**Background**

A construction-toy company sells kits in the common 8 mm pin-and-beam block system. It wants a remote-controlled tracked robot for children of six and up, who build it, drive it, pose it and rebuild it. The first form has a claw on one arm and cannons on the other. The company's handset and phone app exist already and are outside this job.

**Goals**

- The child builds it and takes it apart by hand, without tools.
- It drives at 0.3 m/s or more on hard floor and short carpet, and turns on the spot.
- It stays upright when the stick is thrown from full ahead to full astern.
- It runs for 40 minutes on a charge.
- Head and limbs hold the pose they are put in. The claw holds 10 g.
- The face shows changing pictures.
- The same kit builds five forms.

**Constraints**

- Volume: 50,000 kits a year. Pieces should serve other kits in the range wherever possible.
- Cost: no more than US$18 a kit ex works, without the handset, for a shop price near US$60.
- Size standing: within 200 wide, 150 deep and 300 mm high. Mass: 600 g at most.
- Block interfaces: pitch 8.0 mm, round holes 4.9, cross axles 4.8, studs 4.8, bars 3.2.
- Supply: 3.7 V nominal, as in the company's other powered kits, charged by their 5 V Micro-USB B lead.
- Radio: 2.4 GHz.
- Use: dry rooms, with falls from a table.
- Safety: EN 71, ASTM F963 and EN IEC 62115. No block piece pushed into any hole may reach the cell or wiring, and the cell is reached only with a tool.

## Design

**What the brief asks of the machine**

At 520 g the robot weighs 5.1 N. Three cases size it: driving at 0.3 m/s, a sudden reversal, and the claw arm held level with 10 g in it. Safety adds a fourth: a child will push an axle into every hole there is.

**1. Two motors, and everything above the tracks posed by hand**

One motor per track steers and turns on the spot with no steering gear. Powering the neck, shoulders and elbows as well would take five more motors of 17 g. That makes 605 g before any gears, over the mass limit, and it works against the cost aim. Those joints therefore hold by friction.

**2. Speed and balance set the gearing**

- The drive sprocket has 14 teeth at 11.8 mm pitch, so one turn moves the robot 165 mm. 0.3 m/s needs 109 rpm.
- A small brushed 130 motor runs at 12,000 rpm free and stalls at 1.9 mN·m and 0.85 A. Three spur stages (9:38, 9:38, 10:40) give 71.3 to 1.
- At 109 rpm the motor still gives 0.67 mN·m. With 73% efficiency that is 0.035 N·m at the sprocket, or 1.3 N per track.
- Two stages (9:38, 10:40) would be cheaper, but 17 to 1 leaves about a quarter of the torque at the same motor current.
- At stall both drives would give 2 × 1.9 × 71.3 × 0.73 = 0.198 N·m. The weight rights the robot about its drive axle with an estimated 0.128 N·m, so it would rear up. The controller therefore chops each motor at 0.5 A, which gives 0.053 N·m a side and 0.106 together. It also ramps starts, stops and reversals at 1.5 m/s².

**3. One closed drive module**

- The module measures 55.8 × 63.8 × 39.8 mm and holds motors, gears, cell and main board. The motors lie side by side across it, facing opposite ways. End to end they would add a motor's length, 25 mm, to the width.
- A support plate is the gearbox's frame. It pinches both bosses of each motor and holds four pressed 1.5 mm steel pins, on which the intermediate gears run. One moulding thus sets the centres of the motors and the intermediate gears.
- The gears are acetal, 1.5, 2.0 and 4.4 mm wide, because the load grows from stage to stage. The last mesh carries 0.053 N·m / 10 mm = 5.3 N. With a form factor of about 0.3 that is 5.3 / (4.4 × 0.5 × 0.3) = 8 MPa, against about 25 MPa for acetal in fatigue.
- There are ten building holes: three in a rail on each side and four in the roof. All are blind or closed from inside, and the outputs have blind cross sockets.
- The cell has its own chamber behind a wall that tapers from 1.4 mm at its foot to 1.0. Four screws close the case. Inside corners between the walls have 0.7 mm radii against notches in a fall; the cover's square windows still need them.

**4. Tracks that a child can join**

- A one-piece rubber belt grips well but fits only one wheel spacing, which hinders rebuilding. Each track is 23 acetal links instead, with a TPE stud in each for grip.
- A link's claw has a 1.9 mm mouth that clicks over the next link's 2.2 mm bar.
- Two horns, 7.2 mm apart, straddle the 5.8 mm sprocket rim and keep the track on in turns.
- The links reach 2.9 mm in over the module's sides, so its shoulders are stepped down under the top run.
- There is no tensioner: 23 links fit the two wheels with only hinge play to spare.

**5. Joints that hold and still come apart**

- Split acetal pins have ribs of 4.98 mm for the 4.9 mm holes. Their beads slope on both sides, so a pull closes the halves as a push does.
- Solid fits are only 0.03 mm tight, since nothing springs: a 4.83 mm stud in a 4.8 mm socket.
- With the arm level, 10 g sits 92 mm from the shoulder: 0.009 N·m. The arm's own 40 g, taken at mid reach, adds 0.018. The shoulder pin should hold about 0.04 N·m, an estimate to be tested.
- The neck could turn on a pin as well. A 19.4 mm drum puts the friction at four times the radius, to keep the head where it is turned. Stops at 90° each way protect the lead.

**6. A face of dots**

A colour display would need a costlier controller, and a printed face cannot change. The head has 76 blue LEDs in two fields at 2.8 mm pitch. A black mask gives each its own light well, so that dots do not run together. Lenses of 1.5 mm stand in wells of 1.8 mm, which leaves room for the PC sheet and ABS mask to shrink differently.

**7. Materials and moulding**

There are over a hundred moulded shapes. 50,000 kits a year would not carry that many tools alone, so about half are plain beams, pins, axles and plates that other kits can use.

- **ABS:** beams, panels, plates and cases. Beams part at mid thickness, where the core pins meet; slides form the holes that lie across.
- **Acetal:** most of what slides, springs or meshes. Pins and axles part along their axis, so that the mould's halves form the pins' slots.
- **PC:** clear and tinted pieces, including the sprockets.
- **TPE:** track studs.
- **FR4:** two circuit boards.
- Case walls are mostly 1.4 mm with 0.6° draft. Gripping faces need moulds that hold 0.02 mm.

**8. Bought parts and wiring**

- Bought: two motors, a 500 mAh protected pouch cell with thermistor, its foam pad, four steel pins, twelve tapping screws, a slide switch, connectors, the head's lead with its relief, and soft tube for decoration.
- Motor and cell leads stay inside the module. One four-core lead runs from a snap-in relief in the back of the head, behind the neck, to a keyed socket on the module.
- The contacts of that socket are a 2 mm socket strip's, behind 0.8 mm openings. A common header has bare pins in a 3.3 mm mouth, and a 3.2 mm bar would touch them. The pins are on the lead's plug instead, sunk 0.4 mm in a skirt that goes over the strip. The socket's shell and the plug are made to drawing.

**Assembly at the factory**

1. Stick the pad and put the cell in the module base.
2. Build the gearbox on the support plate: pins, motors, pinions, gears, outputs.
3. Lower it in and fix it with two screws.
4. Plug the cell in under the main board, fix the board with two screws, plug in the motors, and close the cover with four.
5. Stack mask, lens sheet, face board and guard in the bezel. Thread the lead through the head case, plug it in, and close the case with four screws.

**Assembly by the child**

1. Torso on the module, then waist, chest and top.
2. Side beams, apron, axles and wheels; then the tracks and hip panels.
3. Arms, blades, neck and head; then plug in the lead.

To change the cell, an adult takes the module out of the robot and undoes the four cover screws and the main board's two, since the cell plugs in under the board.

**Check against the brief**

- **By hand, without tools:** to be tested. Parting a track link is the stiffest job, at an estimated 45 N, which is a lot for a six-year-old, so the claw needs a wider mouth or thinner jaws.
- **0.3 m/s:** to be tested. It holds if each track's drag stays under 1.3 N. Turning on the spot on carpet needs the same test.
- **Upright on reversal:** to be tested. The 1.5 m/s² ramp is estimated at half of what would tip the robot. With the claw arm level to the rear and 10 g in it, 72 mm behind the drive axle, only 0.128 − 0.018 − 0.007 = 0.103 N·m is left against the drives' 0.106, so the current limit must come down.
- **40 minutes:** to be tested. 0.5 Ah / 0.67 h allows 0.75 A on average for everything. At 1.3 N of drag a track, the motors alone take about 0.74 A and the face up to 0.1 A, so drag must be lower or the cell larger.
- **Poses and 10 g:** to be tested. The fingers' grip and the heavier cannon arm have still to be worked out.
- **Changing pictures:** met, with 76 dots.
- **Five forms:** to be tested. Only this one is worked out; the other four have to be designed first.
- **Size:** met, about 170 × 130 × 257 mm over shoulder domes, blades and antennas, within 200 × 150 × 300.
- **Mass:** met on the estimate of 520 g, against 600.
- **3.7 V and Micro-USB:** 3.7 V is met by the cell. The charging socket isn't in the model yet, and must close its 3.6 mm window to the 3.2 mm bar.
- **Block interfaces:** met in their nominal sizes: pitch 8.0 mm, holes 4.9, axles and studs 4.8, bars 3.2. The six rail holes of the module and the two in the head's sides taper from about 5.05 mm at the mouth to 4.86, so a pin grips only in their inner part; its hold there is to be tested.
- **2.4 GHz radio:** to be tested with the handset and the phone.
- **Safety and falls:** to be tested against the standards and in falls. The building holes are closed and the cell is behind screws. The module's lead socket has openings of 0.8 mm, and no block piece enters them: the bar is 3.2 mm, a gear tooth's 0.4 mm tip is 3.8 mm long, and the finger shields' 0.7 mm edges are at least 6.8 mm long. With the lead unplugged, a thin edge can still touch the pins in its plug, whose mouth is 2.4 mm wide. They are dead then, but the brief bars all wiring: the plug needs a shutter, or the company's consent, which isn't in yet.
- **Cost:** not costed; the US$18 has to be checked before release. Two motors, hand-posed joints, a dot face and shared shapes serve it.

Still open: with no encoders, the robot can drift off a straight line, so the controller needs a trim. There is no slip clutch, so a blocked track relies on the current limit and a cut-off after one second; the gears' load when a child forces a track has to be worked out. A worn track cannot be tightened, so its wear has to be tested or the idler made to shift. The 0.02 mm mould tolerance is demanding: with both faces off by it, a 0.03 mm grip is lost, so moulds must be matched in trials.

design.py (build123d, millimetres) builds the pieces and their assembly, and ends with product, the parts list, where each made piece names the folder of its shop programs. Its other words: bodies: what moves as one, the first standing still; joins: how the copies of a body hold; joints: a tree, each at 0 in the pose drawn; stops: copies that meet at the end of a range; couples: gears, screws, belts and cables; rolls: how it runs on the floor; cables: drawn only; order: each copy with the way it comes from, and how far; show: about six seconds of the product at work; along: threaded on before the wire is fixed; yearly: how many are made in a year; spec: the ratings, loads, sizes and flows of such a product; drives: what moves each axis; tools: tool points with their payload. Part 1 of 3:

FILE: design.py
"""Tracked 5-in-1 block robot, built in its claw-and-cannon form. It faces -y; its left is +x."""
import math
from contextlib import contextmanager
from functools import cache

from build123d import *


# ---- The common pin-and-beam block system
M = 8.0  # hole and stud pitch
BEAM_W, BEAM_T = 7.4, 7.8
HOLE, RECESS, BORE_HALF = 4.9, 6.2, 3.1  # pin hole, the recess at each mouth, half the bore between them
AXLE, CROSS_ARM, STUD = 4.8, 1.8, 4.8  # an axle turns freely in a pin hole
AXLE_SEAT = 1.5  # a drafted socket has its size this far from its floor
# The faces that grip need a block maker's tolerance of 0.02, not the usual 0.1
GRIP = 0.08  # oversize of what springs: a split pin's ribs, a bar in an open clip, a rubber stud
CLUTCH = 0.03  # oversize of what is solid: studs, axles, a bar in a closed hole
PIN_D, PIN_BORE, PIN_SLOT, PIN_SLOT_L, PIN_RIB = 4.8, 3.1, 1.4, 6.2, 2.1  # a pin touches its hole only with one rib on each springing half
LIP, LIP_AT, LIP_RAMP, COLLAR, COLLAR_T = 5.5, 7.0, 0.45, 6.0, 0.8
STUD_H, SOCKET_H, PLATE, BAR = 1.7, 2.0, 3.2, 3.2
SOCKET_CORNER, SOCKET_D, SOCKET_RIB = 1.6, 5.1, 0.6  # a socket touches its stud along four lines: a square one's sides, or a round one's ribs
CLIP_D, CLIP_MOUTH = 5.8, 2.6
BUSH_D, BUSH_WAIST = 7.2, 6.7
WALL, DRAFT = 1.4, 0.6
COVE = WALL / 2  # radius in the corners between a case's walls
SLOPE = math.tan(math.radians(DRAFT))

# Straight beams, hole by hole: o round and x cross through the thickness, O and X through the width.
BEAMS = {
    "beam_1": "o", "beam_3": "ooo", "beam_5": "ooooo", "beam_8": "o" * 8, "beam_9": "o" * 9,
    "cross_beam_7": "OoOoOoO", "cross_beam_9": "oOoOoOoOo", "cross_beam_14": "Oo" * 7,
    "waist_post": "OOoOOo", "tile_carrier": "XooXo", "shoulder_beam": "oOOo", "upper_arm": "oooooOoo",
    "outer_arm": "oOxoO", "arm_bracket": "Xxx", "gun_block": "XoX", "forearm": "xOOxO", "wing_post": "xoo",
    "axle_block": "oX", "pin_block": "oO", "idler_block": "ox", "apron_link": "xox", "head_post": "Ooo", "stay_block": "xOO",
}

# ---- Tracks
TRACK_X, DRIVE_AT, IDLER_AT = 44, (44, 32), (-20, 24)  # middle of a track; y and z of its two axles
PITCH, LINKS, DRIVE_TEETH, IDLER_TEETH = 11.8, 23, 14, 10  # so many links go round both wheels with only the play of their hinges to spare
LINK_W, LINK_GAP, SHOE_UNDER, SHOE_TOP, RIB_TOP = 38, 0.6, 2.0, 3.2, 3.9
HINGE_BAR, HINGE_PLAY, CLAW_D, CLAW_W, CHEEK_T = 2.2, 0.2, 4.6, 6.8, 1.5
CLAW_MOUTH = 1.9  # a little under the bar, so that a child clicks the links together and parts them again
RIM_T = 5.8  # width of a sprocket's teeth
HORN_ROOT, HORN_TIP, HORN_DEPTH = 6.4, 2.4, 4.2  # the two guides of a link, which straddle the sprocket's rim

# ---- Drive module, about its output axis
CASE_X, CASE_FRONT, CASE_BACK = 27.9, -51.9, 11.9
BASE_H, SHOULDER_H, ROOF_X, ROOF_H = 19.9, 12.4, 20.0, 19.9
STEP_Y, STEP_H = -27, 8.0  # ahead of this the shoulders are lower, and a track that sags stays clear of them
RAIL_X, RAIL_END, RAIL_Z = 18.4, -18.9, (-11.7, -4.1)  # a rail along each side holds the pin holes; they are blind, so nothing reaches cell or gears
RAIL_HOLES_Y, FRAME_PINS_Y, LIP_SLOT = (-6 * M, -4 * M, -3 * M), (-6 * M, -3 * M), (19.6, 21.1)
CARRIER_X, CARRIER_Y, CARRIER_FOOT = (12.75, 15.15), (-40, 3.6), -13.2  # the support plate's two walls, at their foot
SUPPORT_Z, SUPPORT_FRONT = (1.7, 3.1), -11.5
HOOD_Z, HOOD_BACK = (10.4, 11.8), -16.5  # its raised front, which closes the roof's pin holes
MODULE = 0.5
STAGES = ((9, 38), (9, 38), (10, 40))  # pinion and wheel, from the motor on: 71.3 to 1
SHIFT = 0.4  # profile shift, plus on pinions and minus on wheels
LEVELS = ((15.7, 17.2), (18.1, 20.1), (20.6, 25.0))  # x of the three wheels, each wider as its load is greater
PINION_OVER, PINION_BORE, GEAR_PLAY = 0.2, 1.94, 0.12
SPAN = [MODULE * (pinion + wheel) / 2 for pinion, wheel in STAGES]
SECOND_Y, FIRST_Y = -SPAN[2], -SPAN[2] - SPAN[1]
MOTOR_APART = 8.2
MOTOR_Z = -math.sqrt(SPAN[0] ** 2 - MOTOR_APART ** 2)
MOTOR_D, MOTOR_FLATS, MOTOR_L, MOTOR_CAP = 20.1, 15.1, 25, 5  # standard 130 can
FRONT_BOSS, REAR_BOSS, PINION_AT, SHAFT_L = (6.15, 1.7), (10, 2.3), 2.4, 4.6  # its bosses, across and long; its shaft is ordered short
GEAR_PIN, GEAR_PIN_L, GEAR_PIN_AT, GEAR_HUB = 1.5, 14, 13.2, 3.3
GEAR_PIN_BORE = GEAR_PIN - 0.02  # a pin is pressed to the floor of this hole, and the case closes over its other end
GEAR_FROM, GEAR_TO, SEAT_X = 15.15, 25.45, 25.6  # the gears float 0.15 each way between the support plate and the case's seats
GATE_ROOM = 0.3  # a cluster gear is gated on its hub's inner end, which stands so much further back
JOURNAL, STUB, STUB_END, OUTPUT_FLOOR, RUN = 6.9, 3.0, 9.5, 21.8, 0.2  # output journals, and their running clearance
ROOF_HOLES = [(x, y) for x in (-M, M) for y in (-4.5 * M, -2.5 * M)]
CASE_SCREWS = [(side * x, y) for side in (-1, 1) for x, y in ((23.8, -5 * M), (14.3, 7.8))]
PLATE_SCREWS, BOARD_SCREWS, BOARD_RESTS = [(-5, -5), (5, -5)], [(0, -0.5), (0, -27.5)], [(-11, -3), (11, -3)]
SCREW, PILOT, SCREW_CLEAR, BOSS, SCREW_WELL, SCREW_SEAT, SPIGOT_H = 2.2, 1.8, 2.4, 4.6, 4.7, 3.2, 1.1
SEAT_CLOSE, SEAT_WIDE = 0.1, 0.5  # play of the cover's spigots: a close seat and a slot that points at it set the cover, and the other two are wide
PARTITION_Y = (-41.7, -40.3)
CELL, CELL_PAD = (32, 25, 7), (24, 14, 2.5)  # the pad is squeezed by a third
CELL_Y, CELL_TOP = PARTITION_Y[0] - CELL[2] / 2, WALL - BASE_H + CELL[1]
BOARD_Z, BOARD_T, BOARD_X, BOARD_Y, BOARD_NOTCH = 12.0, 1.2, 17.5, (-31, 10), (11.6, 4.6)
SWITCH_AT, SOCKET_AT, SWITCH_TRAVEL = (-10, 0), (9.5, 0), 2
CELL_SOCKET_AT, MOTOR_SOCKETS_AT = (0, -10.8), [(-13, -27.5), (13, -27.5)]  # JST PH under the main board, JST SH on it
LAMPS_AT, LAMP_HOLE = [(6.2, 7.2), (9.3, 7.2)], 1.8  # charging, running
SOCKET, SOCKET_FLOOR, PLUG = (11.6, 5.8, 6.0), 1.0, (10, 3.8, 7.4)  # a keyed shell round a socket strip, 4 ways
STRIP, STRIP_HOLE = (8.2, 2.2, 4.3), 0.8  # the strip's contacts lie behind openings that no block piece enters
USB_WINDOW, USB_Z = (8.6, 3.6), BOARD_Z + BOARD_T + 1.4  # Micro-USB B

# ---- Head, about its middle, with z toward the face
HEAD_AT, HEAD, HEAD_WALL = (0, 16, 211), (70, 38.6, 15.8), 1.6
SCREEN, PANE = (53.6, 29.4), (55.4, 31.4)
BEZEL_Z, MASK_Z, DIFFUSER_Z, FACE_BOARD_Z, GUARD_Z = 6.4, 5.1, 4.1, 2.0, 0.1  # undersides
DOT_PITCH, DOT, EYE_X, EYE = 2.8, 1.8, 11.9, (7, 6)  # each eye is a field of like dots, columns by rows, less its corners; any of them can be lit
LENS = 1.5  # a dot's lens; its play in the light well takes up the shrinkage of mask and sheet across both eyes
DOTS = [(eye + (column - (EYE[0] - 1) / 2) * DOT_PITCH, ((EYE[1] - 1) / 2 - row) * DOT_PITCH)
        for eye in (-EYE_X, EYE_X) for row in range(EYE[1]) for column in range(EYE[0]) if 0 < row < EYE[1] - 1 or 0 < column < EYE[0] - 1]
HEAD_HOLES = [(0, -11), (0, -3), (-2.5 * M, 5), (2.5 * M, 5)]
HEAD_SCREWS = [(x, y) for x in (-30.6, 30.6) for y in (-11.5, 11.5)]
HEAD_POSTS = [(x, y) for x in (-23, 23) for y in (-14, 14)]  # press the stack against the bezel
LEAD_AT, LEAD_D, LEAD_HOLE, RELIEF_L = (-17, -12), 2.6, 6, 5  # the hole passes the lead's plug
FACE_SOCKET_AT, FACE_SOCKET, FACE_PLUG, FACE_PLUG_IN = (-10, -11), (6, 4.25, 2.9), (5, 5, 1.8), 3  # JST SH, 4 ways, entered from the side
CHIP_AT, CHIP_ROOM = (0, 11.4), (18, 8)  # the face's driver, on the back of its board
ANTENNA_L, ANTENNA_LEAN = 38, 10

# ---- Torso and limbs
DECK_T, NECK_Y, RING_D, RING_TEETH, NECK_SWING = 4.0, 20, 30, 28, 90
DOME_D, DOME_H, DOME_AT, DOME_HINGE = 48, 9, (0, -13, 140.5), 29
PRONG = (2.0, 5.0)  # x of each clip of the dome's hinge
TUBE_EYE = (8.7, 4.8)  # y and z of the hole behind that hinge which takes both ends of the purple tube
APRON_LEAN, KNEE = 15, (-33, 55.2)  # the yellow beams lean about their corner hole
APRON_FRONT, APRON_TOP, APRON_LUGS = -32.6, 63, ((-2 * M, 7 * M), (-3.5 * M, 3 * M))
PAULDRON_D, PAULDRON_H, PAULDRON_TILT, PAULDRON_OFF, PAULDRON_SEAT = 35, 10, 26, 5, (3.6, 19.4)
WING_SWEEP, BLADE_RISE, BLADE_L = {"upper": 40, "lower": 31}, 43, 72
FOREARM_DROP, CLAW_ROLL, FINGER_OPEN, KNUCKLE = 22.5, 52, 5, 5.5
GUN_TEETH, GUN_SHIFT, BARRELS, BARREL_D = (16, 12), 0.35, 6, 7.6

X, Y, Z = Vector(1, 0, 0), Vector(0, 1, 0), Vector(0, 0, 1)
LOW, HIGH = (Align.CENTER, Align.CENTER, Align.MIN), (Align.CENTER, Align.CENTER, Align.MAX)
CUT = Mode.SUBTRACT


def polar(radius, angle):
    return radius * math.cos(math.radians(angle)), radius * math.sin(math.radians(angle))


def pitch_radius(teeth):
    return PITCH / 2 / math.sin(math.pi / teeth)


PAD_TOP = DRIVE_AT[1] - pitch_radius(DRIVE_TEETH)  # the rubber studs reach the floor
APRON_AXLES = [(KNEE[0] + dy, KNEE[1] + dz) for dy, dz in (polar(M, APRON_LEAN), polar(3 * M, APRON_LEAN - 90))]


# ======== Features that many pieces share

def ports(holes=(), crosses=(), sockets=(), pins=(), shanks=(), studs=(), axle=None):
    """Notes where a piece meets others: middles of holes and pin ends, mouths of sockets, roots of studs, and an axle's two ends."""
    def note(function):
        function.ports = dict(holes=holes, crosses=crosses, sockets=sockets, pins=pins, shanks=shanks, studs=studs, axle=axle)
        return function
    return note


def along_x(*places):
    return [(x, 0, 0) for x in places]


def prism(x0, x1, y0, y1, z0, z1, corner=0, draft=DRAFT):
    """A block that has its size at z0 and narrows toward z1."""
    with BuildPart() as block:
        with BuildSketch(Plane.XY.offset(z0)), Locations(((x0 + x1) / 2, (y0 + y1) / 2)):
            if corner:
                RectangleRounded(abs(x1 - x0), abs(y1 - y0), corner)
            else:
                Rectangle(abs(x1 - x0), abs(y1 - y0))
        extrude(amount=z1 - z0, taper=draft)
    return block.part


def post(d, z0, z1, at=(0, 0), draft=DRAFT):
    """A round boss or core that is d across at z0 and narrows toward z1."""
    end = d / 2 - abs(z1 - z0) * math.tan(math.radians(draft))
    return turned([(0, z0), (d / 2, z0), (end, z1), (0, z1)]).moved(Location((*at, 0)))


def turned(profile):
    """A (radius, z) outline, revolved about z."""
    with BuildPart() as body:
        with BuildSketch(Plane.XZ):
            Polygon(*profile, align=None)
        revolve(axis=Axis.Z)
    return body.part


def coved(shell):
    """A shell with a radius in every inside corner, so that no knock finds a notch."""
    def inside_corner(edge):
        one, other = (face.normal_at(edge @ 0.5) for face in body.faces() if edge in face.edges())
        return one.get_angle(other) > 30 and shell.is_inside(edge @ 0.5 + (one - other) * 0.05)

    with BuildPart() as body:
        add(shell)
        fillet(body.edges().filter_by(inside_corner), COVE)
    return body.part


def slab(plane, outline, width):
    """An outline drawn on a plane, and drawn out to both sides of it."""
    with BuildPart() as body:
        with BuildSketch(plane):
            Polygon(*outline, align=None)
        extrude(amount=width / 2, both=True)
    return body.part


@cache
def pin_hole(half=BORE_HALF, reach=4.0):
    """The system's pin hole: a straight land that grips the pin, and a lead-in and a recess at each mouth."""
    side = [(HOLE / 2, half - 0.2), (HOLE / 2 + 0.05, half), (RECESS / 2, half), (RECESS / 2 + 0.05, reach), (0, reach)]
    return turned([(r, -z) for r, z in side[::-1]] + side)


@cache
def wall_hole(recess=True):
    """A pin hole that one core forms from outside, +z, and that narrows all the way in."""
    mouth = HOLE / 2 + 7.4 * SLOPE
    rim = [(mouth, BORE_HALF), (RECESS / 2, BORE_HALF), (RECESS / 2 + 0.01, 4)] if recess else [(mouth, 4)]
    return turned([(0, -3.4), (HOLE / 2 - 0.02, -3.4), *rim, (0, 4)])


def cross(grow=0.0):
    with BuildSketch() as outline:
        Rectangle(M, CROSS_ARM + grow)
        Rectangle(CROSS_ARM + grow, M)
        Circle((AXLE - CLUTCH + grow) / 2, mode=Mode.INTERSECT)
    return outline.sketch


@cache
def cross_hole(up=4.0, down=4.0, seat=0.0):
    """The system's cross-axle hole, narrowest at z = 0; blind there if it has one side only. It has its size at seat from there."""
    with BuildPart() as hole:
        for reach in filter(None, (up, -down)):
            loft([cross(2 * (abs(z) - seat) * SLOPE).face().moved(Location((0, 0, z))) for z in (0, reach)], ruled=True)
    return hole.part


def axle_shank(x0, x1):
    with BuildPart() as shank:
        extrude(Plane.YZ.offset(x0) * cross(CLUTCH), x1 - x0)
        nose = [(0, x0), (1.9, x0), (2.6, x0 + 0.7), (2.6, x1 - 0.7), (1.9, x1), (0, x1)]
        add(turned(nose), rotation=(0, 90, 0), mode=Mode.INTERSECT)
    return shank.part


@cache
def pin_lip():
    """The bead of a split pin, standing on z = 0. It slopes 42 degrees behind and 45 in front, so a pull closes the halves as a push does.
    It is oval, so that it passes the hole when they close along y."""
    crest = LIP / 2 + 0.05
    with BuildPart() as lip:
        with BuildSketch():
            SlotOverall(LIP, HOLE - 0.04, rotation=90)
        extrude(amount=2 * LIP_RAMP)
        add(turned([(0, 0), (PIN_D / 2, 0), (crest, LIP_RAMP), (crest - LIP_RAMP, 2 * LIP_RAMP), (0, 2 * LIP_RAMP)]), mode=Mode.INTERSECT)
    return lip.part


@cache
def pin_end(layers=1):
    """Half a friction pin along +x: collar, and a shank that is slotted and ribbed in every layer; its bead clicks into the far recess."""
    lip = LIP_AT + (layers - 1) * M
    with BuildPart() as end:
        add(turned([(0, 0), (COLLAR / 2, 0), (COLLAR / 2, COLLAR_T), (PIN_D / 2, COLLAR_T), (PIN_D / 2, lip), (0, lip)]), rotation=(0, 90, 0))
        with Locations((lip, 0)):
            add(pin_lip(), rotation=(0, 90, 0))
        for start, length in [((layers - 1) * M + COLLAR_T, LIP_AT - COLLAR_T)] + [(M / 4, M / 2)] * (layers - 1):
            with BuildSketch(Plane.YZ.offset(start)):
                Circle((HOLE + GRIP) / 2)
                Rectangle(M, PIN_RIB, mode=Mode.INTERSECT)
            extrude(amount=length)
        with BuildSketch():
            with Locations((lip + 2 * LIP_RAMP, 0)):
                SlotOverall(2 * PIN_SLOT_L, PIN_SLOT)
            if layers > 1:
                with Locations((M / 2, 0)):
                    SlotOverall(PIN_SLOT_L - 0.2, PIN_SLOT)
        extrude(amount=LIP, both=True, mode=CUT)
    return end.part


@cache
def stud(height=STUD_H):
    r = (STUD + CLUTCH) / 2
    return turned([(0, 0), (r, 0), (r, height - 0.2), (r - 0.2, height), (0, height)])


@cache
def socket(depth=SOCKET_H, grips=STUD_H):
    """The room for a stud: square, with round corners, and without draft as far as it grips."""
    with BuildPart() as room:
        for z, inset in ((0, 0), (grips, 0), (depth, (depth - grips) * SLOPE)):
            with BuildSketch(Plane.XY.offset(z)):
                RectangleRounded(STUD - 2 * inset, STUD - 2 * inset, SOCKET_CORNER - inset)
        loft(ruled=True)
    return room.part


@cache
def row_socket(depth):
    """The room for a stud in a row. Its ribs stand a quarter pitch along x, so that sockets half a pitch apart share them."""
    rib = turned([(0, 0), (SOCKET_RIB, 0), (SOCKET_RIB, STUD_H), (SOCKET_RIB + (depth - STUD_H) * SLOPE, depth), (0, depth)])
    with BuildPart() as room:
        add(post(SOCKET_D, 0, depth))
        with GridLocations(M / 2, math.sqrt((STUD + 2 * SOCKET_RIB) ** 2 - (M / 2) ** 2), 2, 2):
            add(rib, mode=CUT)
    return room.part


def barrel(d=BEAM_W, thick=BEAM_T):
    """A round hub about z, widest at its parting."""
    end = d / 2 - thick / 2 * SLOPE
    return turned([(0, -thick / 2), (end, -thick / 2), (d / 2, 0), (end, thick / 2), (0, thick / 2)])


def cap(d, height, drop=0.0):
    """A spherical cap on z = 0; with drop, the room inside a wall of that thickness."""
    radius = (d * d / 4 + height * height) / (2 * height)
    with BuildPart() as body:
        with BuildSketch(Plane.XZ):
            with Locations((0, height - radius)):
                Circle(radius - drop)
            Rectangle(d, height - drop - 0.005, align=Align.MIN, mode=Mode.INTERSECT)
        revolve(axis=Axis.Z)
    return body.part


def teeth(count, module, shift=0.0):
    """An involute gear's outline, 20 degrees, with a tooth on +x and backlash of 0.2 module a pair."""
    pressure, pitch = math.radians(20), module * count / 2
    base, tip, root = pitch * math.cos(pressure), pitch + module * (0.95 + shift), pitch - module * (1.25 - shift)
    involute = lambda a: math.tan(a) - a
    half = lambda r: math.degrees((math.pi / 2 - 0.1 + 2 * shift * math.tan(pressure)) / count + involute(pressure) - involute(math.acos(min(base / r, 1))))
    start = max(base, root)
    edges = []
    for angle in (360 * k / count for k in range(count)):
        for side in (-1, 1):
            edges.append(Edge.make_three_point_arc(*(polar(r, angle + side * half(r)) for r in (start, (start + tip) / 2, tip))))
            if root < start:
                edges.append(Edge.make_line(*(polar(r, angle + side * half(start)) for r in (root, start))))
        edges.append(Edge.make_line(polar(tip, angle - half(tip)), polar(tip, angle + half(tip))))
        edges.append(Edge.make_line(polar(root, angle + half(start)), polar(root, angle + 360 / count - half(start))))
    outline = Face(Wire(edges))
    return outline if outline.normal_at().Z > 0 else -outline


def flipped(piece):
    """The right-hand twin of a left-hand piece."""
    with BuildPart() as twin:
        mirror(piece, about=Plane.XZ)
    return twin.part


# ======== Beams

@cache
def web_pocket():
    """The shallow pockets between two neighbouring holes, two on each face with a rib between them."""
    with BuildPart() as pocket:
        top, floor = BEAM_T / 2, BEAM_T / 2 - 0.6
        add(prism(-1.6, 1.6, 1.4, 2.8, top, floor, draft=5))
        for x in (-M / 2, M / 2):
            add(post(RECESS + 1.2, top, floor, (x, 0), draft=-5), mode=CUT)
        mirror(about=Plane.XZ)
        mirror(about=Plane.XY)
    return pocket.part


def beam(code, thick=BEAM_T):
    """A straight beam along x from its first hole; each end is round about its own hole."""
    length = (len(code) - 1) * M
    with BuildPart() as body:
        with BuildSketch():
            with Locations((length / 2, 0)):
                Rectangle(length, BEAM_W)
            for x, kind in ((0, code[0]), (length, code[-1])):
                with Locations((x, 0)):
                    Circle(BEAM_W / 2) if kind.islower() else Rectangle(M, BEAM_W)
        extrude(amount=thick / 2, both=True, taper=DRAFT)
        for x, kind, out in ((0, code[0], -1), (length, code[-1], 1)):
            if kind.isupper():
                with BuildSketch(Plane.XZ), Locations((x, 0)):
                    with Locations((out * M / 2, 0)):
                        Rectangle(M, 2 * M)
                    Circle(thick / 2, mode=CUT)
                extrude(amount=M, both=True, mode=CUT)
        for k, kind in enumerate(code):
            with Locations(Location((k * M, 0, 0), (90 * kind.isupper(), 0, 0))):
                add(pin_hole(thick / 2 - 0.8) if kind in "oO" else cross_hole(), mode=CUT)
        if thick == BEAM_T and (webs := [((k + 0.5) * M, 0) for k in range(len(code) - 1) if code[k:k + 2] == "oo"]):
            with Locations(*webs):
                add(web_pocket(), mode=CUT)
    return body.part


def beam_ports(code):
    return ports(holes=along_x(*(k * M for k, kind in enumerate(code) if kind in "oO")),
                 crosses=along_x(*(k * M for k, kind in enumerate(code) if kind in "xX")))


@beam_ports(BEAMS["beam_1"])
def make_beam_1():
    with BuildPart() as ring:
        add(barrel())
        add(pin_hole(), mode=CUT)
    return ring.part


@beam_ports(BEAMS["beam_3"])
def make_beam_3():
    return beam(BEAMS["beam_3"])


@beam_ports(BEAMS["beam_5"])
def make_beam_5():
    return beam(BEAMS["beam_5"])


@beam_ports(BEAMS["beam_8"])
def make_beam_8():
    return beam(BEAMS["beam_8"])


@beam_ports(BEAMS["beam_9"])
def make_beam_9():
    return beam(BEAMS["beam_9"])


@beam_ports(BEAMS["cross_beam_7"])
def make_cross_beam_7():
    return beam(BEAMS["cross_beam_7"])


@beam_ports(BEAMS["cross_beam_9"])
def make_cross_beam_9():
    return beam(BEAMS["cross_beam_9"])


@beam_ports(BEAMS["cross_beam_14"])
def make_cross_beam_14():
    return beam(BEAMS["cross_beam_14"])


@beam_ports(BEAMS["waist_post"])
def make_waist_post():
    return beam(BEAMS["waist_post"])


@beam_ports(BEAMS["tile_carrier"])
def make_tile_carrier():
    return beam(BEAMS["tile_carrier"])


@beam_ports(BEAMS["shoulder_beam"])
def make_shoulder_beam():
    return beam(BEAMS["shoulder_beam"])


@beam_ports(BEAMS["upper_arm"])
def make_upper_arm():
    return beam(BEAMS["upper_arm"])


@beam_ports(BEAMS["outer_arm"])
def make_outer_arm():
    return beam(BEAMS["outer_arm"])


@beam_ports(BEAMS["arm_bracket"])
def make_arm_bracket():
    return beam(BEAMS["arm_bracket"])


@beam_ports(BEAMS["gun_block"])
def make_gun_block():
    return beam(BEAMS["gun_block"])


@beam_ports(BEAMS["forearm"])
def make_forearm():
    return beam(BEAMS["forearm"])


@beam_ports(BEAMS["wing_post"])
def make_wing_post():
    return beam(BEAMS["wing_post"])


@beam_ports(BEAMS["axle_block"])
def make_axle_block():
    return beam(BEAMS["axle_block"])


@beam_ports(BEAMS["pin_block"])
def make_pin_block():
    return beam(BEAMS["pin_block"])


@beam_ports(BEAMS["idler_block"])
def make_idler_block():
    return beam(BEAMS["idler_block"])


@beam_ports(BEAMS["apron_link"])
def make_apron_link():
    return beam(BEAMS["apron_link"])


@beam_ports(BEAMS["head_post"])
def make_head_post():
    return beam(BEAMS["head_post"])


@beam_ports(BEAMS["stay_block"])
def make_stay_block():
    return beam(BEAMS["stay_block"])


@beam_ports("xoooox")
def make_thin_beam():
    return beam("xoooox", thick=3.8)


BENT_HOLES = [(M, 0, 0), (0, 0, 0), (0, -M, 0), (0, -2 * M, 0)]


@ports(holes=BENT_HOLES, crosses=[(0, -3 * M, 0)])
def make_bent_beam():
    with BuildPart() as body:
        with BuildSketch():
            with Locations((M / 2, 0)):
                SlotCenterToCenter(M, BEAM_W)
            with Locations((0, -1.5 * M)):
                SlotCenterToCenter(3 * M, BEAM_W, rotation=90)
            fillet(vertices().sort_by_distance((BEAM_W / 2, -BEAM_W / 2))[0], 0.3)
        extrude(amount=BEAM_T / 2, both=True, taper=DRAFT)
        with Locations(*BENT_HOLES):
            add(pin_hole(), mode=CUT)
        with Locations((0, -3 * M)):
            add(cross_hole(), mode=CUT)
        with Locations((M / 2, 0), Location((0, -M / 2), 90), Location((0, -1.5 * M), 90)):
            add(web_pocket(), mode=CUT)
    return body.part


CURVED_HOLES = [(0, k * M, 0) for k in range(7)] + [(-2 * M, -2 * M, 0)]


@ports(holes=CURVED_HOLES)
def make_curved_beam():
    """Seven holes in a row, then a channelled quarter circle to an eighth."""
    bend = CenterArc((-2 * M, 0), 2 * M, -90, 90)
    with BuildPart() as body:
        with BuildSketch():
            with Locations((0, 3 * M)):
                SlotCenterToCenter(6 * M, BEAM_W, rotation=90)
            SlotArc(bend, BEAM_W)
        extrude(amount=BEAM_T / 2, both=True, taper=DRAFT)
        with Locations(*CURVED_HOLES):
            add(pin_hole(), mode=CUT)
        with BuildSketch(Plane.XY.offset(BEAM_T / 2)):
            SlotArc(bend.edge().trim(0.28, 0.72), BEAM_W - 2 * WALL)
        channel = extrude(amount=-2.8, taper=2, mode=CUT)
        mirror(channel, Plane.XY, mode=CUT)
    return body.part


# ======== Pins, axles, bushes and connectors

def hollow_pin(layers):
    """A friction pin about its middle, with one layer on the -x side of its collar and the rest on the other."""
    with BuildPart() as pin:
        with Locations(((2 - layers) * M / 2, 0)):
            add(pin_end(layers - 1))
            add(pin_end(), rotation=(0, 0, 180))
        Cylinder(PIN_BORE / 2, layers * M, rotation=(0, 90, 0), mode=CUT)
    return pin.part


@ports(pins=along_x(-M / 2, M / 2))
def make_pin():
    return hollow_pin(2)


@ports(pins=along_x(-M, M), shanks=along_x(0))
def make_long_pin():
    return hollow_pin(3)


@ports(pins=along_x(-M / 2), studs=along_x(0))
def make_half_pin():
    with BuildPart() as pin:
        add(pin_end(), rotation=(0, 0, 180))
        Box(M - BEAM_T, M, M, mode=CUT)  # the collar ends flush with the beam
        Cylinder((STUD + CLUTCH) / 2, M - BEAM_T, rotation=(0, 90, 0))
        add(stud(), rotation=(0, 90, 0))
        Cylinder(PIN_BORE / 2, 2 * M, rotation=(0, 90, 0), mode=CUT)
    return pin.part


@ports(pins=along_x(-M / 2), axle=along_x(0, M))
def make_axle_pin():
    with BuildPart() as pin:
        add(pin_end(), rotation=(0, 0, 180))
        add(axle_shank(-COLLAR_T, BEAM_T))
        with Locations((-M / 2 - WALL, 0)):
            Cylinder(PIN_BORE / 2, M, rotation=(0, 90, 0), mode=CUT)
    return pin.part


def axle(layers, head=False):
    with BuildPart() as body:
        add(axle_shank(-COLLAR_T if head else 0.1, layers * M - 0.1))
        if head:
            Cylinder(COLLAR / 2, 1, rotation=(0, 90, 0), align=HIGH)
    return body.part


@ports(axle=along_x(0, 2 * M))
def make_axle_2():
    return axle(2)


@ports(axle=along_x(0, 2.5 * M))
def make_axle_25():
    return axle(2.5)


@ports(axle=along_x(0, 3 * M))
def make_axle_3():
    return axle(3)


@ports(axle=along_x(0, 4 * M))
def make_axle_4():
    return axle(4)


@ports(axle=along_x(0, 5 * M))
def make_axle_5():
    return axle(5)


@ports(axle=along_x(0, 6 * M))
def make_axle_6():
    return axle(6)


@ports(axle=along_x(0, 7 * M))
def make_axle_7():
    return axle(7)


@ports(axle=along_x(0, 9 * M))
def make_axle_9():
    return axle(9)


@ports(axle=along_x(0, 5.5 * M))
def make_stop_axle_55():
    return axle(5.5, head=True)


@ports(axle=along_x(0, 8 * M))
def make_stop_axle_8():
    return axle(8, head=True)


@ports(crosses=along_x(0))
def make_bush():
    side = [(BUSH_WAIST / 2, 2.5), (BUSH_D / 2, 2.7), (BUSH_D / 2, BEAM_T / 2), (0, BEAM_T / 2)]
    with BuildPart() as bush:
        add(turned([(r, -z) for r, z in side[::-1]] + side), rotation=(0, 90, 0))
        add(cross_hole(), rotation=(0, 90, 0), mode=CUT)
        with BuildSketch():
            SlotOverall(4.6, 1.1)
        extrude(amount=M, both=True, mode=CUT)
    return bush.part


@ports(crosses=along_x(0))
def make_half_bush():
    with BuildPart() as bush:
        add(barrel(BUSH_D, 3.8))
        add(cross_hole(), mode=CUT)
    return bush.part


@ports(crosses=along_x(0))
def make_round_brick():
    with BuildPart() as brick:
        with BuildSketch():
            Circle(5.5)
            with PolarLocations(6.2, 8):
                Circle(1.4, mode=CUT)
        extrude(amount=2.9, both=True)
        add(barrel(8))
        add(cross_hole(), mode=CUT)
    return brick.part


@ports(crosses=along_x(-M / 2, M / 2))
def make_axle_joiner():
    with BuildPart() as joiner:
        Cylinder(BEAM_W / 2, 2 * M - 0.2, rotation=(0, 90, 0))
        add(cross_hole(M, M, AXLE_SEAT), rotation=(0, 90, 0), mode=CUT)
    return joiner.part


def connector(neck, neck_d=BEAM_W - 0.4, stubs=(), pin_at=None):
    """A pin hole along z with a round neck along +x; then axle stubs as (from, to, angle), or a pin from pin_at on."""
    with BuildPart() as body:
        add(barrel())
        Cylinder(neck_d / 2, neck, rotation=(0, 90, 0), align=LOW)
        for start, end, angle in stubs:
            add(axle_shank(start, end), rotation=(0, 0, angle))
        if pin_at:
            with Locations((pin_at, 0)):
                add(pin_end())
            with Locations((pin_at + WALL, 0)):
                Cylinder(PIN_BORE / 2, M, rotation=(0, 90, 0), align=LOW, mode=CUT)
        add(pin_hole(), mode=CUT)
    return body.part


NECK = BEAM_T / 2  # where a connector's hub ends
SLEEVE = 1.5 * M - 0.1  # and where its socket ends


@ports(holes=along_x(0), pins=along_x(M))
def make_ring_pin():
    return connector(M / 2, COLLAR, pin_at=M / 2)


@ports(holes=along_x(0), pins=along_x(2 * M))
def make_long_ring_pin():
    return connector(NECK, stubs=[(2.5, 1.5 * M + COLLAR_T, 0)], pin_at=1.5 * M)


@ports(holes=along_x(0), axle=along_x(M / 2, 1.5 * M))
def make_ring_axle():
    return connector(NECK, stubs=[(2.5, SLEEVE, 0)])


@ports(holes=along_x(0), axle=along_x(M / 2, 2.5 * M))
def make_long_ring_axle():
    return connector(NECK, stubs=[(2.5, SLEEVE + M, 0)])


@ports(holes=along_x(0), axle=along_x(-2 * M, 2 * M))
def make_twin_axle_hub():
    with BuildPart() as hub:
        add(barrel())
        for angle in (0, 180):
            add(axle_shank(2.5, 2 * M - 0.1), rotation=(0, 0, angle))
        with Locations((-M + 0.8, 0), (M - 0.8, 0)):
            add(turned([(0, -0.8), (BUSH_D / 2, -0.7), (BUSH_D / 2, 0.7), (0, 0.8)]), rotation=(0, 90, 0))  # shoulders for the cross blocks
        add(pin_hole(), mode=CUT)
    return hub.part


def socketed(body, core):
    with BuildPart() as piece:
        add(body)
        with Locations(Location((M / 2, 0, 0), (0, 90, 0))):
            add(core, mode=CUT)
    return piece.part


@ports(holes=along_x(0), crosses=along_x(M))
def make_axle_connector():
    return socketed(connector(SLEEVE), cross_hole(M, 0, AXLE_SEAT))


@ports(holes=along_x(0), crosses=along_x(M), axle=[(*polar(r, -90 - FOREARM_DROP), 0) for r in (M / 2, 3 * M)])
def make_elbow_connector():
    """A socket upward, and the axle of the claw at 112.5 degrees to it."""
    return socketed(connector(SLEEVE, stubs=[(2.5, 3 * M - 0.1, -90 - FOREARM_DROP)]), cross_hole(M, 0, AXLE_SEAT))


@ports(holes=along_x(0), sockets=along_x(M / 2))
def make_bar_holder():
    return socketed(connector(M + 1, BAR + 2 * WALL), post(BAR - 2 * AXLE_SEAT * SLOPE, 0, M, draft=-DRAFT))


@ports(studs=along_x(0))
def make_antenna():
    with BuildPart() as rod:
        Cylinder((BAR + CLUTCH) / 2, ANTENNA_L, rotation=(0, 90, 0), align=LOW)
        fillet(rod.edges().filter_by(GeomType.CIRCLE), 0.8)
    return rod.part


@ports(crosses=along_x(0))
def make_ball():
    with BuildPart() as ball:
        Sphere(5.1)
        Box(2 * M, 2 * M, BEAM_T, mode=Mode.INTERSECT)
        add(cross_hole(), mode=CUT)
    return ball.part


# ======== Tracks and wheels

SHOE = PITCH - LINK_GAP
SHOE_NOTCH = (CLAW_W + 0.4, 5.6)  # round the hinge bar, for the next link's claw


@ports(holes=[(x, 0, SHOE_TOP) for x in (-M, M)])
def make_track_link():
    """A ribbed shoe, with a hinge bar at one end and a claw at the other that clicks over the next link's bar."""
    with BuildPart() as link:
        with Locations((0, 0, SHOE_UNDER)):
            Box(LINK_W, SHOE, SHOE_TOP - SHOE_UNDER, align=LOW)
        with BuildSketch(Plane.XY.offset(SHOE_TOP)):
            with GridLocations(LINK_W / 2 + 3.6, 4.4, 2, 3):
                Rectangle(LINK_W / 2 - 3.6, 1.1)
            with GridLocations(LINK_W - 1.2, 4.4, 2, 3):
                Rectangle(1.2, 1.8)  # each rib ends in a cleat
            Rectangle(M, 1.1)
            with Locations((-M, 0), (M, 0)):
                Circle(4.2)
                Circle(3.3, mode=CUT)
            Circle(2.3)
            Circle(1.4, mode=CUT)
        extrude(amount=RIB_TOP - SHOE_TOP)
        with Locations((-M, 0), (M, 0)):
            Cylinder(STUD / 2, 2 * M, mode=CUT)
        with Locations((0, PITCH / 2)):
            Box(*SHOE_NOTCH, 2 * M, mode=CUT)
            Cylinder(HINGE_BAR / 2, SHOE_NOTCH[0], rotation=(0, 90, 0))
        with BuildSketch(Plane.YZ.offset(SHOE_NOTCH[0] / 2)):
            with Locations((PITCH / 2, 0)):
                Circle(1.8)
            Polygon((PITCH / 2, -1.8), (PITCH / 2, 1.8), (SHOE / 2, SHOE_UNDER), (0, SHOE_UNDER), (PITCH / 2 - 1.6, -0.8), align=None)
        mirror(extrude(amount=CHEEK_T), Plane.YZ)
        inner, outer = SHOE_NOTCH[0] / 2, SHOE_NOTCH[0] / 2 + CHEEK_T
        with BuildPart():  # guide horns, bevelled inside so that they find the rim
            add(slab(Plane.YZ, [(-HORN_ROOT / 2, SHOE_UNDER), (-HORN_TIP / 2, -HORN_DEPTH), (HORN_TIP / 2, -HORN_DEPTH), (HORN_ROOT / 2, SHOE_UNDER)], 2 * M))
            add(slab(Plane.XZ, [(inner, SHOE_UNDER), (inner, -1.8), (inner + 0.5, -HORN_DEPTH), (outer - 0.1, -HORN_DEPTH), (outer, -1.8), (outer, SHOE_UNDER)], M),
                mode=Mode.INTERSECT)
            mirror(about=Plane.YZ)
        with BuildSketch(Plane.YZ), Locations((-PITCH / 2, 0)):
            Circle(CLAW_D / 2)
            Polygon((CLAW_D / 2, 0), (CLAW_D / 2, RIB_TOP), (-0.9, RIB_TOP), (-1.6, 1.6), (0, 0), align=None)
            Circle((HINGE_BAR + HINGE_PLAY) / 2, mode=CUT)
            Polygon((-CLAW_MOUTH / 2, 0), (-CLAW_MOUTH / 2, -1.4), (-1.4, -2.4), (1.4, -2.4), (CLAW_MOUTH / 2, -1.4), (CLAW_MOUTH / 2, 0), align=None, mode=CUT)
        extrude(amount=CLAW_W / 2, both=True)
        with Locations((0, 0.7 - PITCH / 2, SHOE_TOP)):
            Box(CLAW_W - 1.6, 1.6, M, align=LOW, mode=CUT)  # leaves a frame on the claw's back
    return link.part


@ports(pins=along_x(0))
def make_rubber_stud():
    """A hollow plug whose bead swells out again under the shoe."""
    shank, top, under = (STUD + GRIP) / 2, PAD_TOP - SHOE_TOP, SHOE_UNDER - SHOE_TOP
    with BuildPart() as pad:
        add(turned([(0, 0.6), (1.2, 0.6), (1.3, under - 1.2), (shank - 0.3, under - 1.2), (LIP / 2, under - 0.5), (LIP / 2, under - 0.1),
                    (shank, under - 0.1), (shank, 0), (3.2, 0), (3.2, 0.9), (2.2, top), (0, top)]))
    return pad.part


def sprocket(count, rings):
    """Gaps for the links' claws, a thin web, and rings of pin holes given as (radius, count)."""
    r = pitch_radius(count)
    seat = CLAW_D / 2 + 0.15
    with BuildPart() as wheel:
        with BuildSketch():
            Circle(r + 0.2)
            with PolarLocations(r, count):
                Circle(seat, mode=CUT)
                Polygon((-1.4, -2.0), (2, -4.6), (2, 4.6), (-1.4, 2.0), align=None, mode=CUT)
        extrude(amount=RIM_T / 2, both=True)
        with Locations((0, 0, 0.8 + M / 2), (0, 0, -0.8 - M / 2)):
            Cylinder(r - seat - 1.6, M, mode=CUT)
        add(barrel(M + 0.6))
        for radius, holes in rings:
            with PolarLocations(radius, holes):
                add(barrel(M + 0.6))
        for radius, holes in rings:
            with PolarLocations(radius, holes):
                add(pin_hole(), mode=CUT)
        add(cross_hole(), mode=CUT)
    return wheel.part


@ports(crosses=along_x(0), holes=[(*polar(2 * M, 90 * k), 0) for k in range(4)])
def make_drive_sprocket():
    return sprocket(DRIVE_TEETH, [(M, 4), (2 * M, 4)])


@ports(crosses=along_x(0))
def make_idler_sprocket():
    return sprocket(IDLER_TEETH, [(M, 4)])


@ports(crosses=along_x(0))
def make_wheel_hub():
    """Two drums, back to back on one web."""
    with BuildPart() as hub:
        add(turned([(0, -7.9), (3.7, -7.9), (3.8, 0), (11.4, 0), (11.5, -7), (12.8, -7), (12.9, 0), (15, 0), (14.9, 7.9), (13.6, 7.9),
                    (13.5, WALL), (3.8, WALL), (3.75, 3.9), (0, 3.9)]))
        add(cross_hole(M, M), mode=CUT)
    return hub.part


def disc(d, holes):
    with BuildPart() as wheel:
        add(barrel(d, 3.8))
        with Locations((0, 0, 0.7 + M / 2), (0, 0, -0.7 - M / 2)):
            Cylinder(d / 2 - WALL, M, mode=CUT)
        add(barrel(BUSH_D, 3.8))
        if holes:
            with PolarLocations(7.2, holes):
                Cylinder(HOLE / 2, M, mode=CUT)
        add(cross_hole(), mode=CUT)
    return wheel.part


@ports(crosses=along_x(0))
def make_pulley():
    return disc(24, 6)


@ports(crosses=along_x(0))
def make_end_disc():
    return disc(20, 0)


# ======== Drive module

def on_wall(side, y, z, x=CASE_X - NECK):
    """A place in a side wall, with its z outward."""
    return Location((side * x, y, z), (0, side * 90, 0))


def case_block(depth):
    """The outside of base or cover, from their joint on."""
    return prism(-CASE_X, CASE_X, CASE_FRONT, CASE_BACK, 0, depth, corner=2)


def with_seats(shell, floors):
    """What base and cover share: the outer seats of the two gear pins and the output, each from its floor to the joint."""
    with BuildPart() as half:
        add(shell)
        for side in (-1, 1):
            for (y, wide), floor in zip(((FIRST_Y, 4), (SECOND_Y, 4), (0, 10)), floors):
                add(prism(side * (SEAT_X - abs(floor) * SLOPE), side * (CASE_X - 1), y - wide / 2, y + wide / 2, floor, 0))
            with Locations(on_wall(side, 0, 0)):
                Cylinder((JOURNAL + RUN) / 2, M, mode=CUT)
            with Locations(*[on_wall(side, y, 0, GEAR_PIN_AT + GEAR_PIN_L / 2) for y in (FIRST_Y, SECOND_Y)]):
                Cylinder((GEAR_PIN + CLUTCH) / 2, GEAR_PIN_L + 0.2, mode=CUT)
    return half.part


# Each motor's two bosses: the side that it lies on, its y and its diameter
MOTOR_BOSSES = [(side * end, FIRST_Y - side * MOTOR_APART, d) for side in (1, -1) for end, (d, _) in ((1, FRONT_BOSS), (-1, REAR_BOSS))]


@ports(holes=[(side * (CASE_X - NECK), y, -M) for side in (-1, 1) for y in RAIL_HOLES_Y])
def make_module_base():
    floor = WALL - BASE_H
    with BuildPart() as shell:
        add(case_block(BASE_H))
        add(prism(WALL - CASE_X, CASE_X - WALL, CASE_FRONT + WALL, CASE_BACK - WALL, 0, -floor), mode=CUT)
        mirror(about=Plane.XY, mode=Mode.REPLACE)
        add(prism(-RAIL_X, RAIL_X, *PARTITION_Y, floor, 0))  # between cell and motors
        for side in (-1, 1):
            with BuildPart():
                add(prism(side * (RAIL_X - 0.2), side * (CASE_X - 1), CASE_FRONT + 1, RAIL_END, floor, RAIL_Z[1]))
                with Locations(on_wall(side, SECOND_Y, 0)):
                    Cylinder(MODULE * (STAGES[1][1] + 2.6) / 2, 2 * M, mode=CUT)  # clears the second wheel
            add(prism(side * LIP_SLOT[0], side * (CASE_X + 1), CASE_FRONT - 1, RAIL_END - WALL, -BASE_H, RAIL_Z[0]), mode=CUT)  # under the rail
            add(prism(side * (CELL[0] / 2 + COVE), side * (RAIL_X + 0.2), CASE_FRONT + 1, PARTITION_Y[1], floor, 0))  # at the cell's ends
    with BuildPart() as base:
        add(with_seats(coved(shell.part), (RAIL_Z[1], floor, floor)))
        for side in (-1, 1):
            with Locations(*[on_wall(side, y, -M) for y in RAIL_HOLES_Y]):
                add(wall_hole(), mode=CUT)
            with BuildPart(mode=CUT):  # room for the pins' beads, cored from below
                with BuildSketch(Plane.YZ), Locations(*[(y, -1.5 * M) for y in RAIL_HOLES_Y]):
                    SlotCenterToCenter(M, LIP + 0.3, rotation=90)
                extrude(amount=side * CASE_X)
                add(prism(side * LIP_SLOT[0], side * (LIP_SLOT[1] + 0.1), CASE_FRONT, 0, -BASE_H, 0), mode=Mode.INTERSECT)
        for side, y, d in MOTOR_BOSSES:
            add(prism(side * (CARRIER_X[0] + 0.2), side * (CARRIER_X[1] - 0.4), y - d / 2 + 0.2, y + d / 2 - 0.2, floor, MOTOR_Z - d / 2))
        for y in (FIRST_Y, FIRST_Y + 2 * MOTOR_APART):
            add(prism(-11, 11, y - 0.6, y + 0.6, floor, MOTOR_Z))  # against the cans' flats
        for at in PLATE_SCREWS:
            add(post(BOSS, 0, floor, at, draft=-DRAFT))
            add(post(PILOT, 0, -M, at), mode=CUT)
        for at in CASE_SCREWS:
            add(post(SCREW_WELL + 2, 0, RAIL_Z[1] if abs(at[0]) > RAIL_X else floor, at, draft=-DRAFT))
            add(post(SCREW_WELL + 0.2, -BASE_H, -SCREW_SEAT, at), mode=CUT)
            add(post(SCREW_CLEAR, 0, -M, at, draft=0), mode=CUT)
        slotted, *wide, close = CASE_SCREWS  # seats for the cover's spigots; the first and the last lie corner to corner
        add(post(BOSS + SEAT_CLOSE, 0, -SPIGOT_H, close), mode=CUT)
        for at in wide:
            add(post(BOSS + SEAT_WIDE, 0, -SPIGOT_H, at), mode=CUT)
        with BuildSketch(Plane(slotted, x_dir=Vector(close) - Vector(slotted), z_dir=-Z)):
            SlotOverall(BOSS + SEAT_WIDE, BOSS + SEAT_CLOSE)
        extrude(amount=SPIGOT_H, taper=DRAFT, mode=CUT)
    return base.part


@ports(holes=[(x, y, ROOF_H - NECK) for x, y in ROOF_HOLES])
def make_module_cover():
    ceiling = ROOF_H - WALL
    inset = STEP_H * SLOPE
    with BuildPart() as steps:  # shoulders and roof, drawn wide and then trimmed to the case
        add(prism(-CASE_X - M, CASE_X + M, CASE_FRONT - M, CASE_BACK + M, 0, SHOULDER_H))
        add(prism(-2 * CASE_X, 2 * CASE_X, 2 * CASE_FRONT, STEP_Y, SHOULDER_H, STEP_H), mode=CUT)
        add(prism(-ROOF_X, ROOF_X, CASE_FRONT + inset, CASE_BACK - inset, STEP_H, ROOF_H, corner=2))
    with BuildPart() as shell:
        add(coved(steps.part))
        add(case_block(ROOF_H), mode=Mode.INTERSECT)
        for x, front, top in ((CASE_X, CASE_FRONT, STEP_H), (CASE_X, STEP_Y, SHOULDER_H), (ROOF_X, CASE_FRONT, ROOF_H)):
            add(prism(WALL - x, x - WALL, front + WALL, CASE_BACK - WALL, 0, top - WALL), mode=CUT)
    with BuildPart() as cover:
        add(with_seats(coved(shell.part), [SHOULDER_H - WALL] * 3))
        for side in (-1, 1):
            add(prism(side * 12.6, side * 14, CASE_FRONT + 1, CELL_Y + 0.7, ceiling, CELL_TOP + 0.4))  # keep the cell down
        add(prism(-0.7, 0.7, CARRIER_Y[0] + 0.5, BOARD_Y[0] - 2, ceiling, HOOD_Z[1] + 0.05))  # and the support plate's front
        for x, y in ROOF_HOLES:
            add(post(BEAM_W, ceiling, ROOF_H - 7, (x, y)))
            with Locations((x, y, ROOF_H - NECK)):
                add(pin_hole(), mode=CUT)
        for x, y in CASE_SCREWS:
            top = ceiling if abs(x) < ROOF_X else STEP_H - WALL
            add(post(BOSS + 0.5, top, 0, (x, y)))
            add(post(BOSS, 0, -SPIGOT_H, (x, y)))
            out = (math.copysign(2.9, x), 0) if abs(x) > ROOF_X else (0, 2.9)
            add(prism(x + out[0] * 0.7 - 1.2, x + out[0] * 0.7 + 1.2, y + out[1] * 0.7 - 1.2, y + out[1] * 0.7 + 1.2, top, 0))  # ties the boss to the wall
            add(post(PILOT, -SPIGOT_H, STEP_H - 1.1, (x, y)), mode=CUT)
        for at in LAMPS_AT:
            add(post(LAMP_HOLE, ROOF_H, ceiling, at, draft=0), mode=CUT)
        with Locations((*SWITCH_AT, ROOF_H)):
            Box(SWITCH_TRAVEL + 3, 2.5, 2 * WALL, mode=CUT)
        with Locations((*SOCKET_AT, ROOF_H)):
            Box(SOCKET[0] + 0.6, SOCKET[1] + 0.6, 2 * WALL, mode=CUT)
        with Locations((0, CASE_BACK, USB_Z)):
            Box(USB_WINDOW[0], 4, USB_WINDOW[1], mode=CUT)
        add(prism(-4.2, 4.2, CASE_BACK - 3, CASE_BACK - WALL + 0.45, 0, USB_Z), mode=CUT)  # the socket's lip slides up this groove
    return cover.part


MOTOR_TABS = [(-side * (MOTOR_L - MOTOR_CAP) / 2, FIRST_Y - side * MOTOR_APART) for side in (1, -1)]


def motor_room():
    """The hollow under the support plate, with a slot in its walls that pinches each boss of the motors."""
    inner, outer = CARRIER_X
    with BuildPart() as room:
        add(prism(-inner, inner, CARRIER_Y[0] - 1, SUPPORT_FRONT, CARRIER_FOOT, HOOD_Z[0]))
        add(prism(-inner, inner, SUPPORT_FRONT - 1, CARRIER_Y[1] + 1, CARRIER_FOOT, SUPPORT_Z[0]))
        for side, y, d in MOTOR_BOSSES:
            r, foot = (d - CLUTCH) / 2, CARRIER_FOOT - MOTOR_Z
            with BuildSketch(Plane.YZ), Locations((y, MOTOR_Z)):
                Circle(r)
                Polygon((r, 0), (-r, 0), (-r - 0.1, foot), (r + 0.1, foot), align=None)
                with Locations((0, foot - M / 2)):
                    Rectangle(2 * M, M, mode=CUT)
            extrude(amount=side * (outer + 1))
    return room.part

def make_support_plate():
    """The gearbox's frame: it holds both motors, the four gear pins and the outputs' inner journals, and carries the board."""
    (under, top), outer = SUPPORT_Z, CARRIER_X[1]
    with BuildPart() as plate:
        add(prism(-outer, outer, *CARRIER_Y, CARRIER_FOOT, top))
        add(prism(-outer, outer, CARRIER_Y[0], HOOD_BACK, CARRIER_FOOT, HOOD_Z[1]))
        add(motor_room(), mode=CUT)
        add(prism(-4.8, 4.8, HOOD_BACK - 5, HOOD_BACK + 1, *HOOD_Z, draft=0), mode=CUT)  # for the cell's plug
        for side in (-1, 1):
            add(prism(side * STUB_END, side * (outer - 1), -STUB, STUB, under, -STUB))
        Cylinder((STUB + RUN) / 2, 4 * M, rotation=(0, 90, 0), mode=CUT)
        with Locations(*[on_wall(side, y, 0, GEAR_PIN_AT) for side in (-1, 1) for y in (FIRST_Y, SECOND_Y)]):
            Cylinder(GEAR_PIN_BORE / 2, M, align=LOW, mode=CUT)
        for at in PLATE_SCREWS:
            add(post(BOSS + 2, under, -SPIGOT_H, at))
            add(post(BOSS + 0.1, -SPIGOT_H, 0, at, draft=0), mode=CUT)  # locates on the base's post
            add(post(SCREW_CLEAR, 0, top, at, draft=0), mode=CUT)
        add(post(BOSS + 0.2, top, BOARD_Z, BOARD_SCREWS[0]))
        add(post(BOSS + 0.2, HOOD_Z[0], BOARD_Z - 7, BOARD_SCREWS[1]))
        add(post(BOSS + 0.2, HOOD_Z[1], BOARD_Z, BOARD_SCREWS[1]))
        for at in BOARD_SCREWS:
            add(post(PILOT, BOARD_Z, BOARD_Z - 6, at), mode=CUT)
        for at in BOARD_RESTS:
            add(post(2.4, top, BOARD_Z, at))  # under the switch and the socket
    return plate.part


def make_motor_pinion():
    with BuildPart() as pinion:
        extrude(teeth(STAGES[0][0], MODULE, SHIFT), SHAFT_L - PINION_AT)
        Cylinder(PINION_BORE / 2, 2 * M, mode=CUT)
    return pinion.part


def cluster(stage):
    """The wheel of one stage and the pinion of the next, loose on a steel pin; z is the distance from the module's middle."""
    (z0, z1), end = LEVELS[stage], LEVELS[stage + 1][1] + PINION_OVER
    with BuildPart() as gear:
        extrude(Plane.XY.offset(z0) * teeth(STAGES[stage][1], MODULE, -SHIFT), z1 - z0)
        extrude(Plane.XY.offset(z1) * teeth(STAGES[stage + 1][0], MODULE, SHIFT), end - z1)
        add(post(GEAR_HUB, z0, GEAR_FROM + GATE_ROOM))
        add(post(GEAR_HUB, end, GEAR_TO))
        Cylinder((GEAR_PIN + GEAR_PLAY) / 2, 8 * M, mode=CUT)
    return gear.part


def make_first_gear():
    return cluster(0)


def make_second_gear():
    return cluster(1)


@ports(crosses=[(0, 0, 3 * M)])
def make_output_gear():
    z0, z1 = LEVELS[2]
    with BuildPart() as gear:
        extrude(Plane.XY.offset(z0) * teeth(STAGES[2][1], MODULE, -SHIFT), z1 - z0)
        with BuildSketch(Plane.XY.offset(z0), Plane.XY.offset(z1)):
            Circle(7.4)
            Circle(4.4, mode=CUT)
        extrude(amount=WALL, both=True, mode=CUT)  # leaves a web between hub and rim
        add(post(JOURNAL + 1.5, z1, GEAR_TO))  # thrust collar
        add(post(JOURNAL, GEAR_TO, CASE_X))
        add(post(STUB + 1, z0, GEAR_FROM))
        add(post(STUB, GEAR_FROM, STUB_END, draft=0))
        with Locations((0, 0, OUTPUT_FLOOR)):
            add(cross_hole(M, 0, 2 * AXLE_SEAT), mode=CUT)
    return gear.part


def make_main_board():
    with BuildPart() as board:
        with BuildSketch():
            Polygon(*BOARD_OUTLINE, align=None)
            with Locations(*[(x, y) for x, y in ROOF_HOLES if y > BOARD_Y[0]]):
                Circle(ROOF_CLEAR / 2, mode=CUT)
            with Locations(*BOARD_SCREWS):
                Circle(SCREW_CLEAR / 2, mode=CUT)
            with Locations(*SWITCH_PINS, *SOCKET_PINS):
                Circle(0.4, mode=CUT)
        extrude(amount=BOARD_T)
    return board.part


ROOF_CLEAR = BEAM_W + 0.6
BOARD_OUTLINE = [(side * x, y) for side in (1, -1) for x, y in
                 [(BOARD_X, BOARD_Y[0]), (BOARD_X, BOARD_NOTCH[1]), BOARD_NOTCH, (BOARD_NOTCH[0], BOARD_Y[1])][::side]]
SWITCH_PINS = [(SWITCH_AT[0] + k * 2.54, SWITCH_AT[1]) for k in (-1, 0, 1)]
SOCKET_PINS = [(SOCKET_AT[0] + k * 2, SOCKET_AT[1]) for k in (-1.5, -0.5, 0.5, 1.5)]


# ======== Bought parts

def make_motor():
    """130 can: its front lies on z = 0, its flats face y, and its two tags stand out toward +x."""
    with BuildPart() as motor:
        for d, top, length in ((MOTOR_D, 0, MOTOR_L - MOTOR_CAP), (MOTOR_D - 0.6, MOTOR_CAP - MOTOR_L, MOTOR_CAP)):
            with BuildSketch(Plane.XY.offset(top)):
                Circle(d / 2)
                Rectangle(d + 1, MOTOR_FLATS + d - MOTOR_D, mode=Mode.INTERSECT)
            extrude(amount=-length)
        fillet(motor.faces().sort_by(Axis.Z)[-1].edges(), 0.9)
        Cylinder(FRONT_BOSS[0] / 2, FRONT_BOSS[1], align=LOW)
        with Locations((0, 0, -MOTOR_L)):
            Cylinder(REAR_BOSS[0] / 2, REAR_BOSS[1], align=HIGH)
        Cylinder(1.02, 6, mode=CUT)
        with Locations(*[(MOTOR_D / 2, y, MOTOR_CAP / 2 - MOTOR_L) for y in (-2.5, 2.5)]):
            Box(4, 0.4, 2)
    return motor.part


def make_motor_shaft():
    # Its end is knurled, where the pinion is pressed on; drawn plain
    with BuildPart() as shaft:
        add(turned([(0, -2.9), (1, -2.9), (1, SHAFT_L - 0.2), (0.8, SHAFT_L), (0, SHAFT_L)]))
    return shaft.part


def make_gear_pin():
    r = GEAR_PIN / 2
    return turned([(0, 0), (r - 0.15, 0), (r, 0.15), (r, GEAR_PIN_L - 0.15), (r - 0.15, GEAR_PIN_L), (0, GEAR_PIN_L)])


def tapping_screw(length):
    with BuildPart() as screw:
        add(turned([(0, -length), (0.2, -length), (SCREW / 2, 1.76 - length), (SCREW / 2, 0), (2.1, 0), (2.1, 1.06), (1.4, 1.83), (0, 1.83)]))
        with Locations((0, 0, 1.83)):
            Box(2.2, 0.5, 2, mode=CUT)
            Box(0.5, 2.2, 2, mode=CUT)
    return screw.part


def make_case_screw():
    return tapping_screw(9.5)


def make_short_screw():
    return tapping_screw(6.5)


def make_cell():
    with BuildPart() as cell:
        Box(*CELL, align=LOW)
        fillet(cell.edges().filter_by(Axis.X), 1.8)
    return cell.part


def make_cell_pad():
    with BuildPart() as pad:
        Box(*CELL_PAD, align=LOW)
    return pad.part


def make_switch_body():
    with BuildPart() as body:
        Box(8.5, 3.7, 3.5, align=LOW)
        with Locations((0, 0, 3.5)):
            Box(2.2 + SWITCH_TRAVEL, 1.7, 2, mode=CUT)
        with GridLocations(2.54, 0, 3, 1):
            Box(0.6, 0.4, 3.2, align=HIGH)
    return body.part


def make_switch_lever():
    with BuildPart() as lever:
        with Locations((-SWITCH_TRAVEL / 2, 0, 2.55)):
            Box(2, 1.5, 5.95, align=LOW)
    return lever.part


def make_lead_socket():
    """A shell with a closed floor, and in it the strip that takes the plug's pins."""
    with BuildPart() as body:
        Box(*SOCKET, align=LOW)
        with Locations((0, 0, SOCKET_FLOOR)):
            Box(*PLUG, align=LOW, mode=CUT)
        with Locations((0, PLUG[1] / 2, SOCKET_FLOOR)):
            Box(3.2, 1.2, PLUG[2], align=LOW, mode=CUT)  # key groove
        Box(*STRIP, align=LOW)
        with Locations((0, 0, STRIP[2])), GridLocations(2, 0, 4, 1):
            Cylinder(STRIP_HOLE / 2, 3.2, align=HIGH, mode=CUT)
        with GridLocations(2, 0, 4, 1):
            Box(0.5, 0.5, 3.2, align=HIGH)
    return body.part


def make_lead_plug():
    """Its pins are sunk in a skirt, which goes over the socket's strip."""
    room = STRIP[2] - SOCKET_FLOOR + 0.1
    with BuildPart() as plug:
        Box(PLUG[0] + GRIP, PLUG[1] + GRIP, PLUG[2], align=LOW)
        with Locations((0, PLUG[1] / 2, 0)):
            Box(3, 1, PLUG[2], align=LOW)  # key
        Box(STRIP[0] + 0.2, STRIP[1] + 0.2, room, align=LOW, mode=CUT)
        with Locations((0, 0, room)), GridLocations(2, 0, 4, 1):
            Box(0.5, 0.5, room - 0.4, align=HIGH)
    return plug.part


def make_face_socket():
    """It stands on z = 0, with its mouth toward +y."""
    with BuildPart() as body:
        Box(*FACE_SOCKET, align=LOW)
        with Locations((0, FACE_SOCKET[1] / 2, FACE_SOCKET[2] / 2)):
            Box(FACE_PLUG[0], 2 * FACE_PLUG_IN, FACE_PLUG[2], mode=CUT)
    return body.part
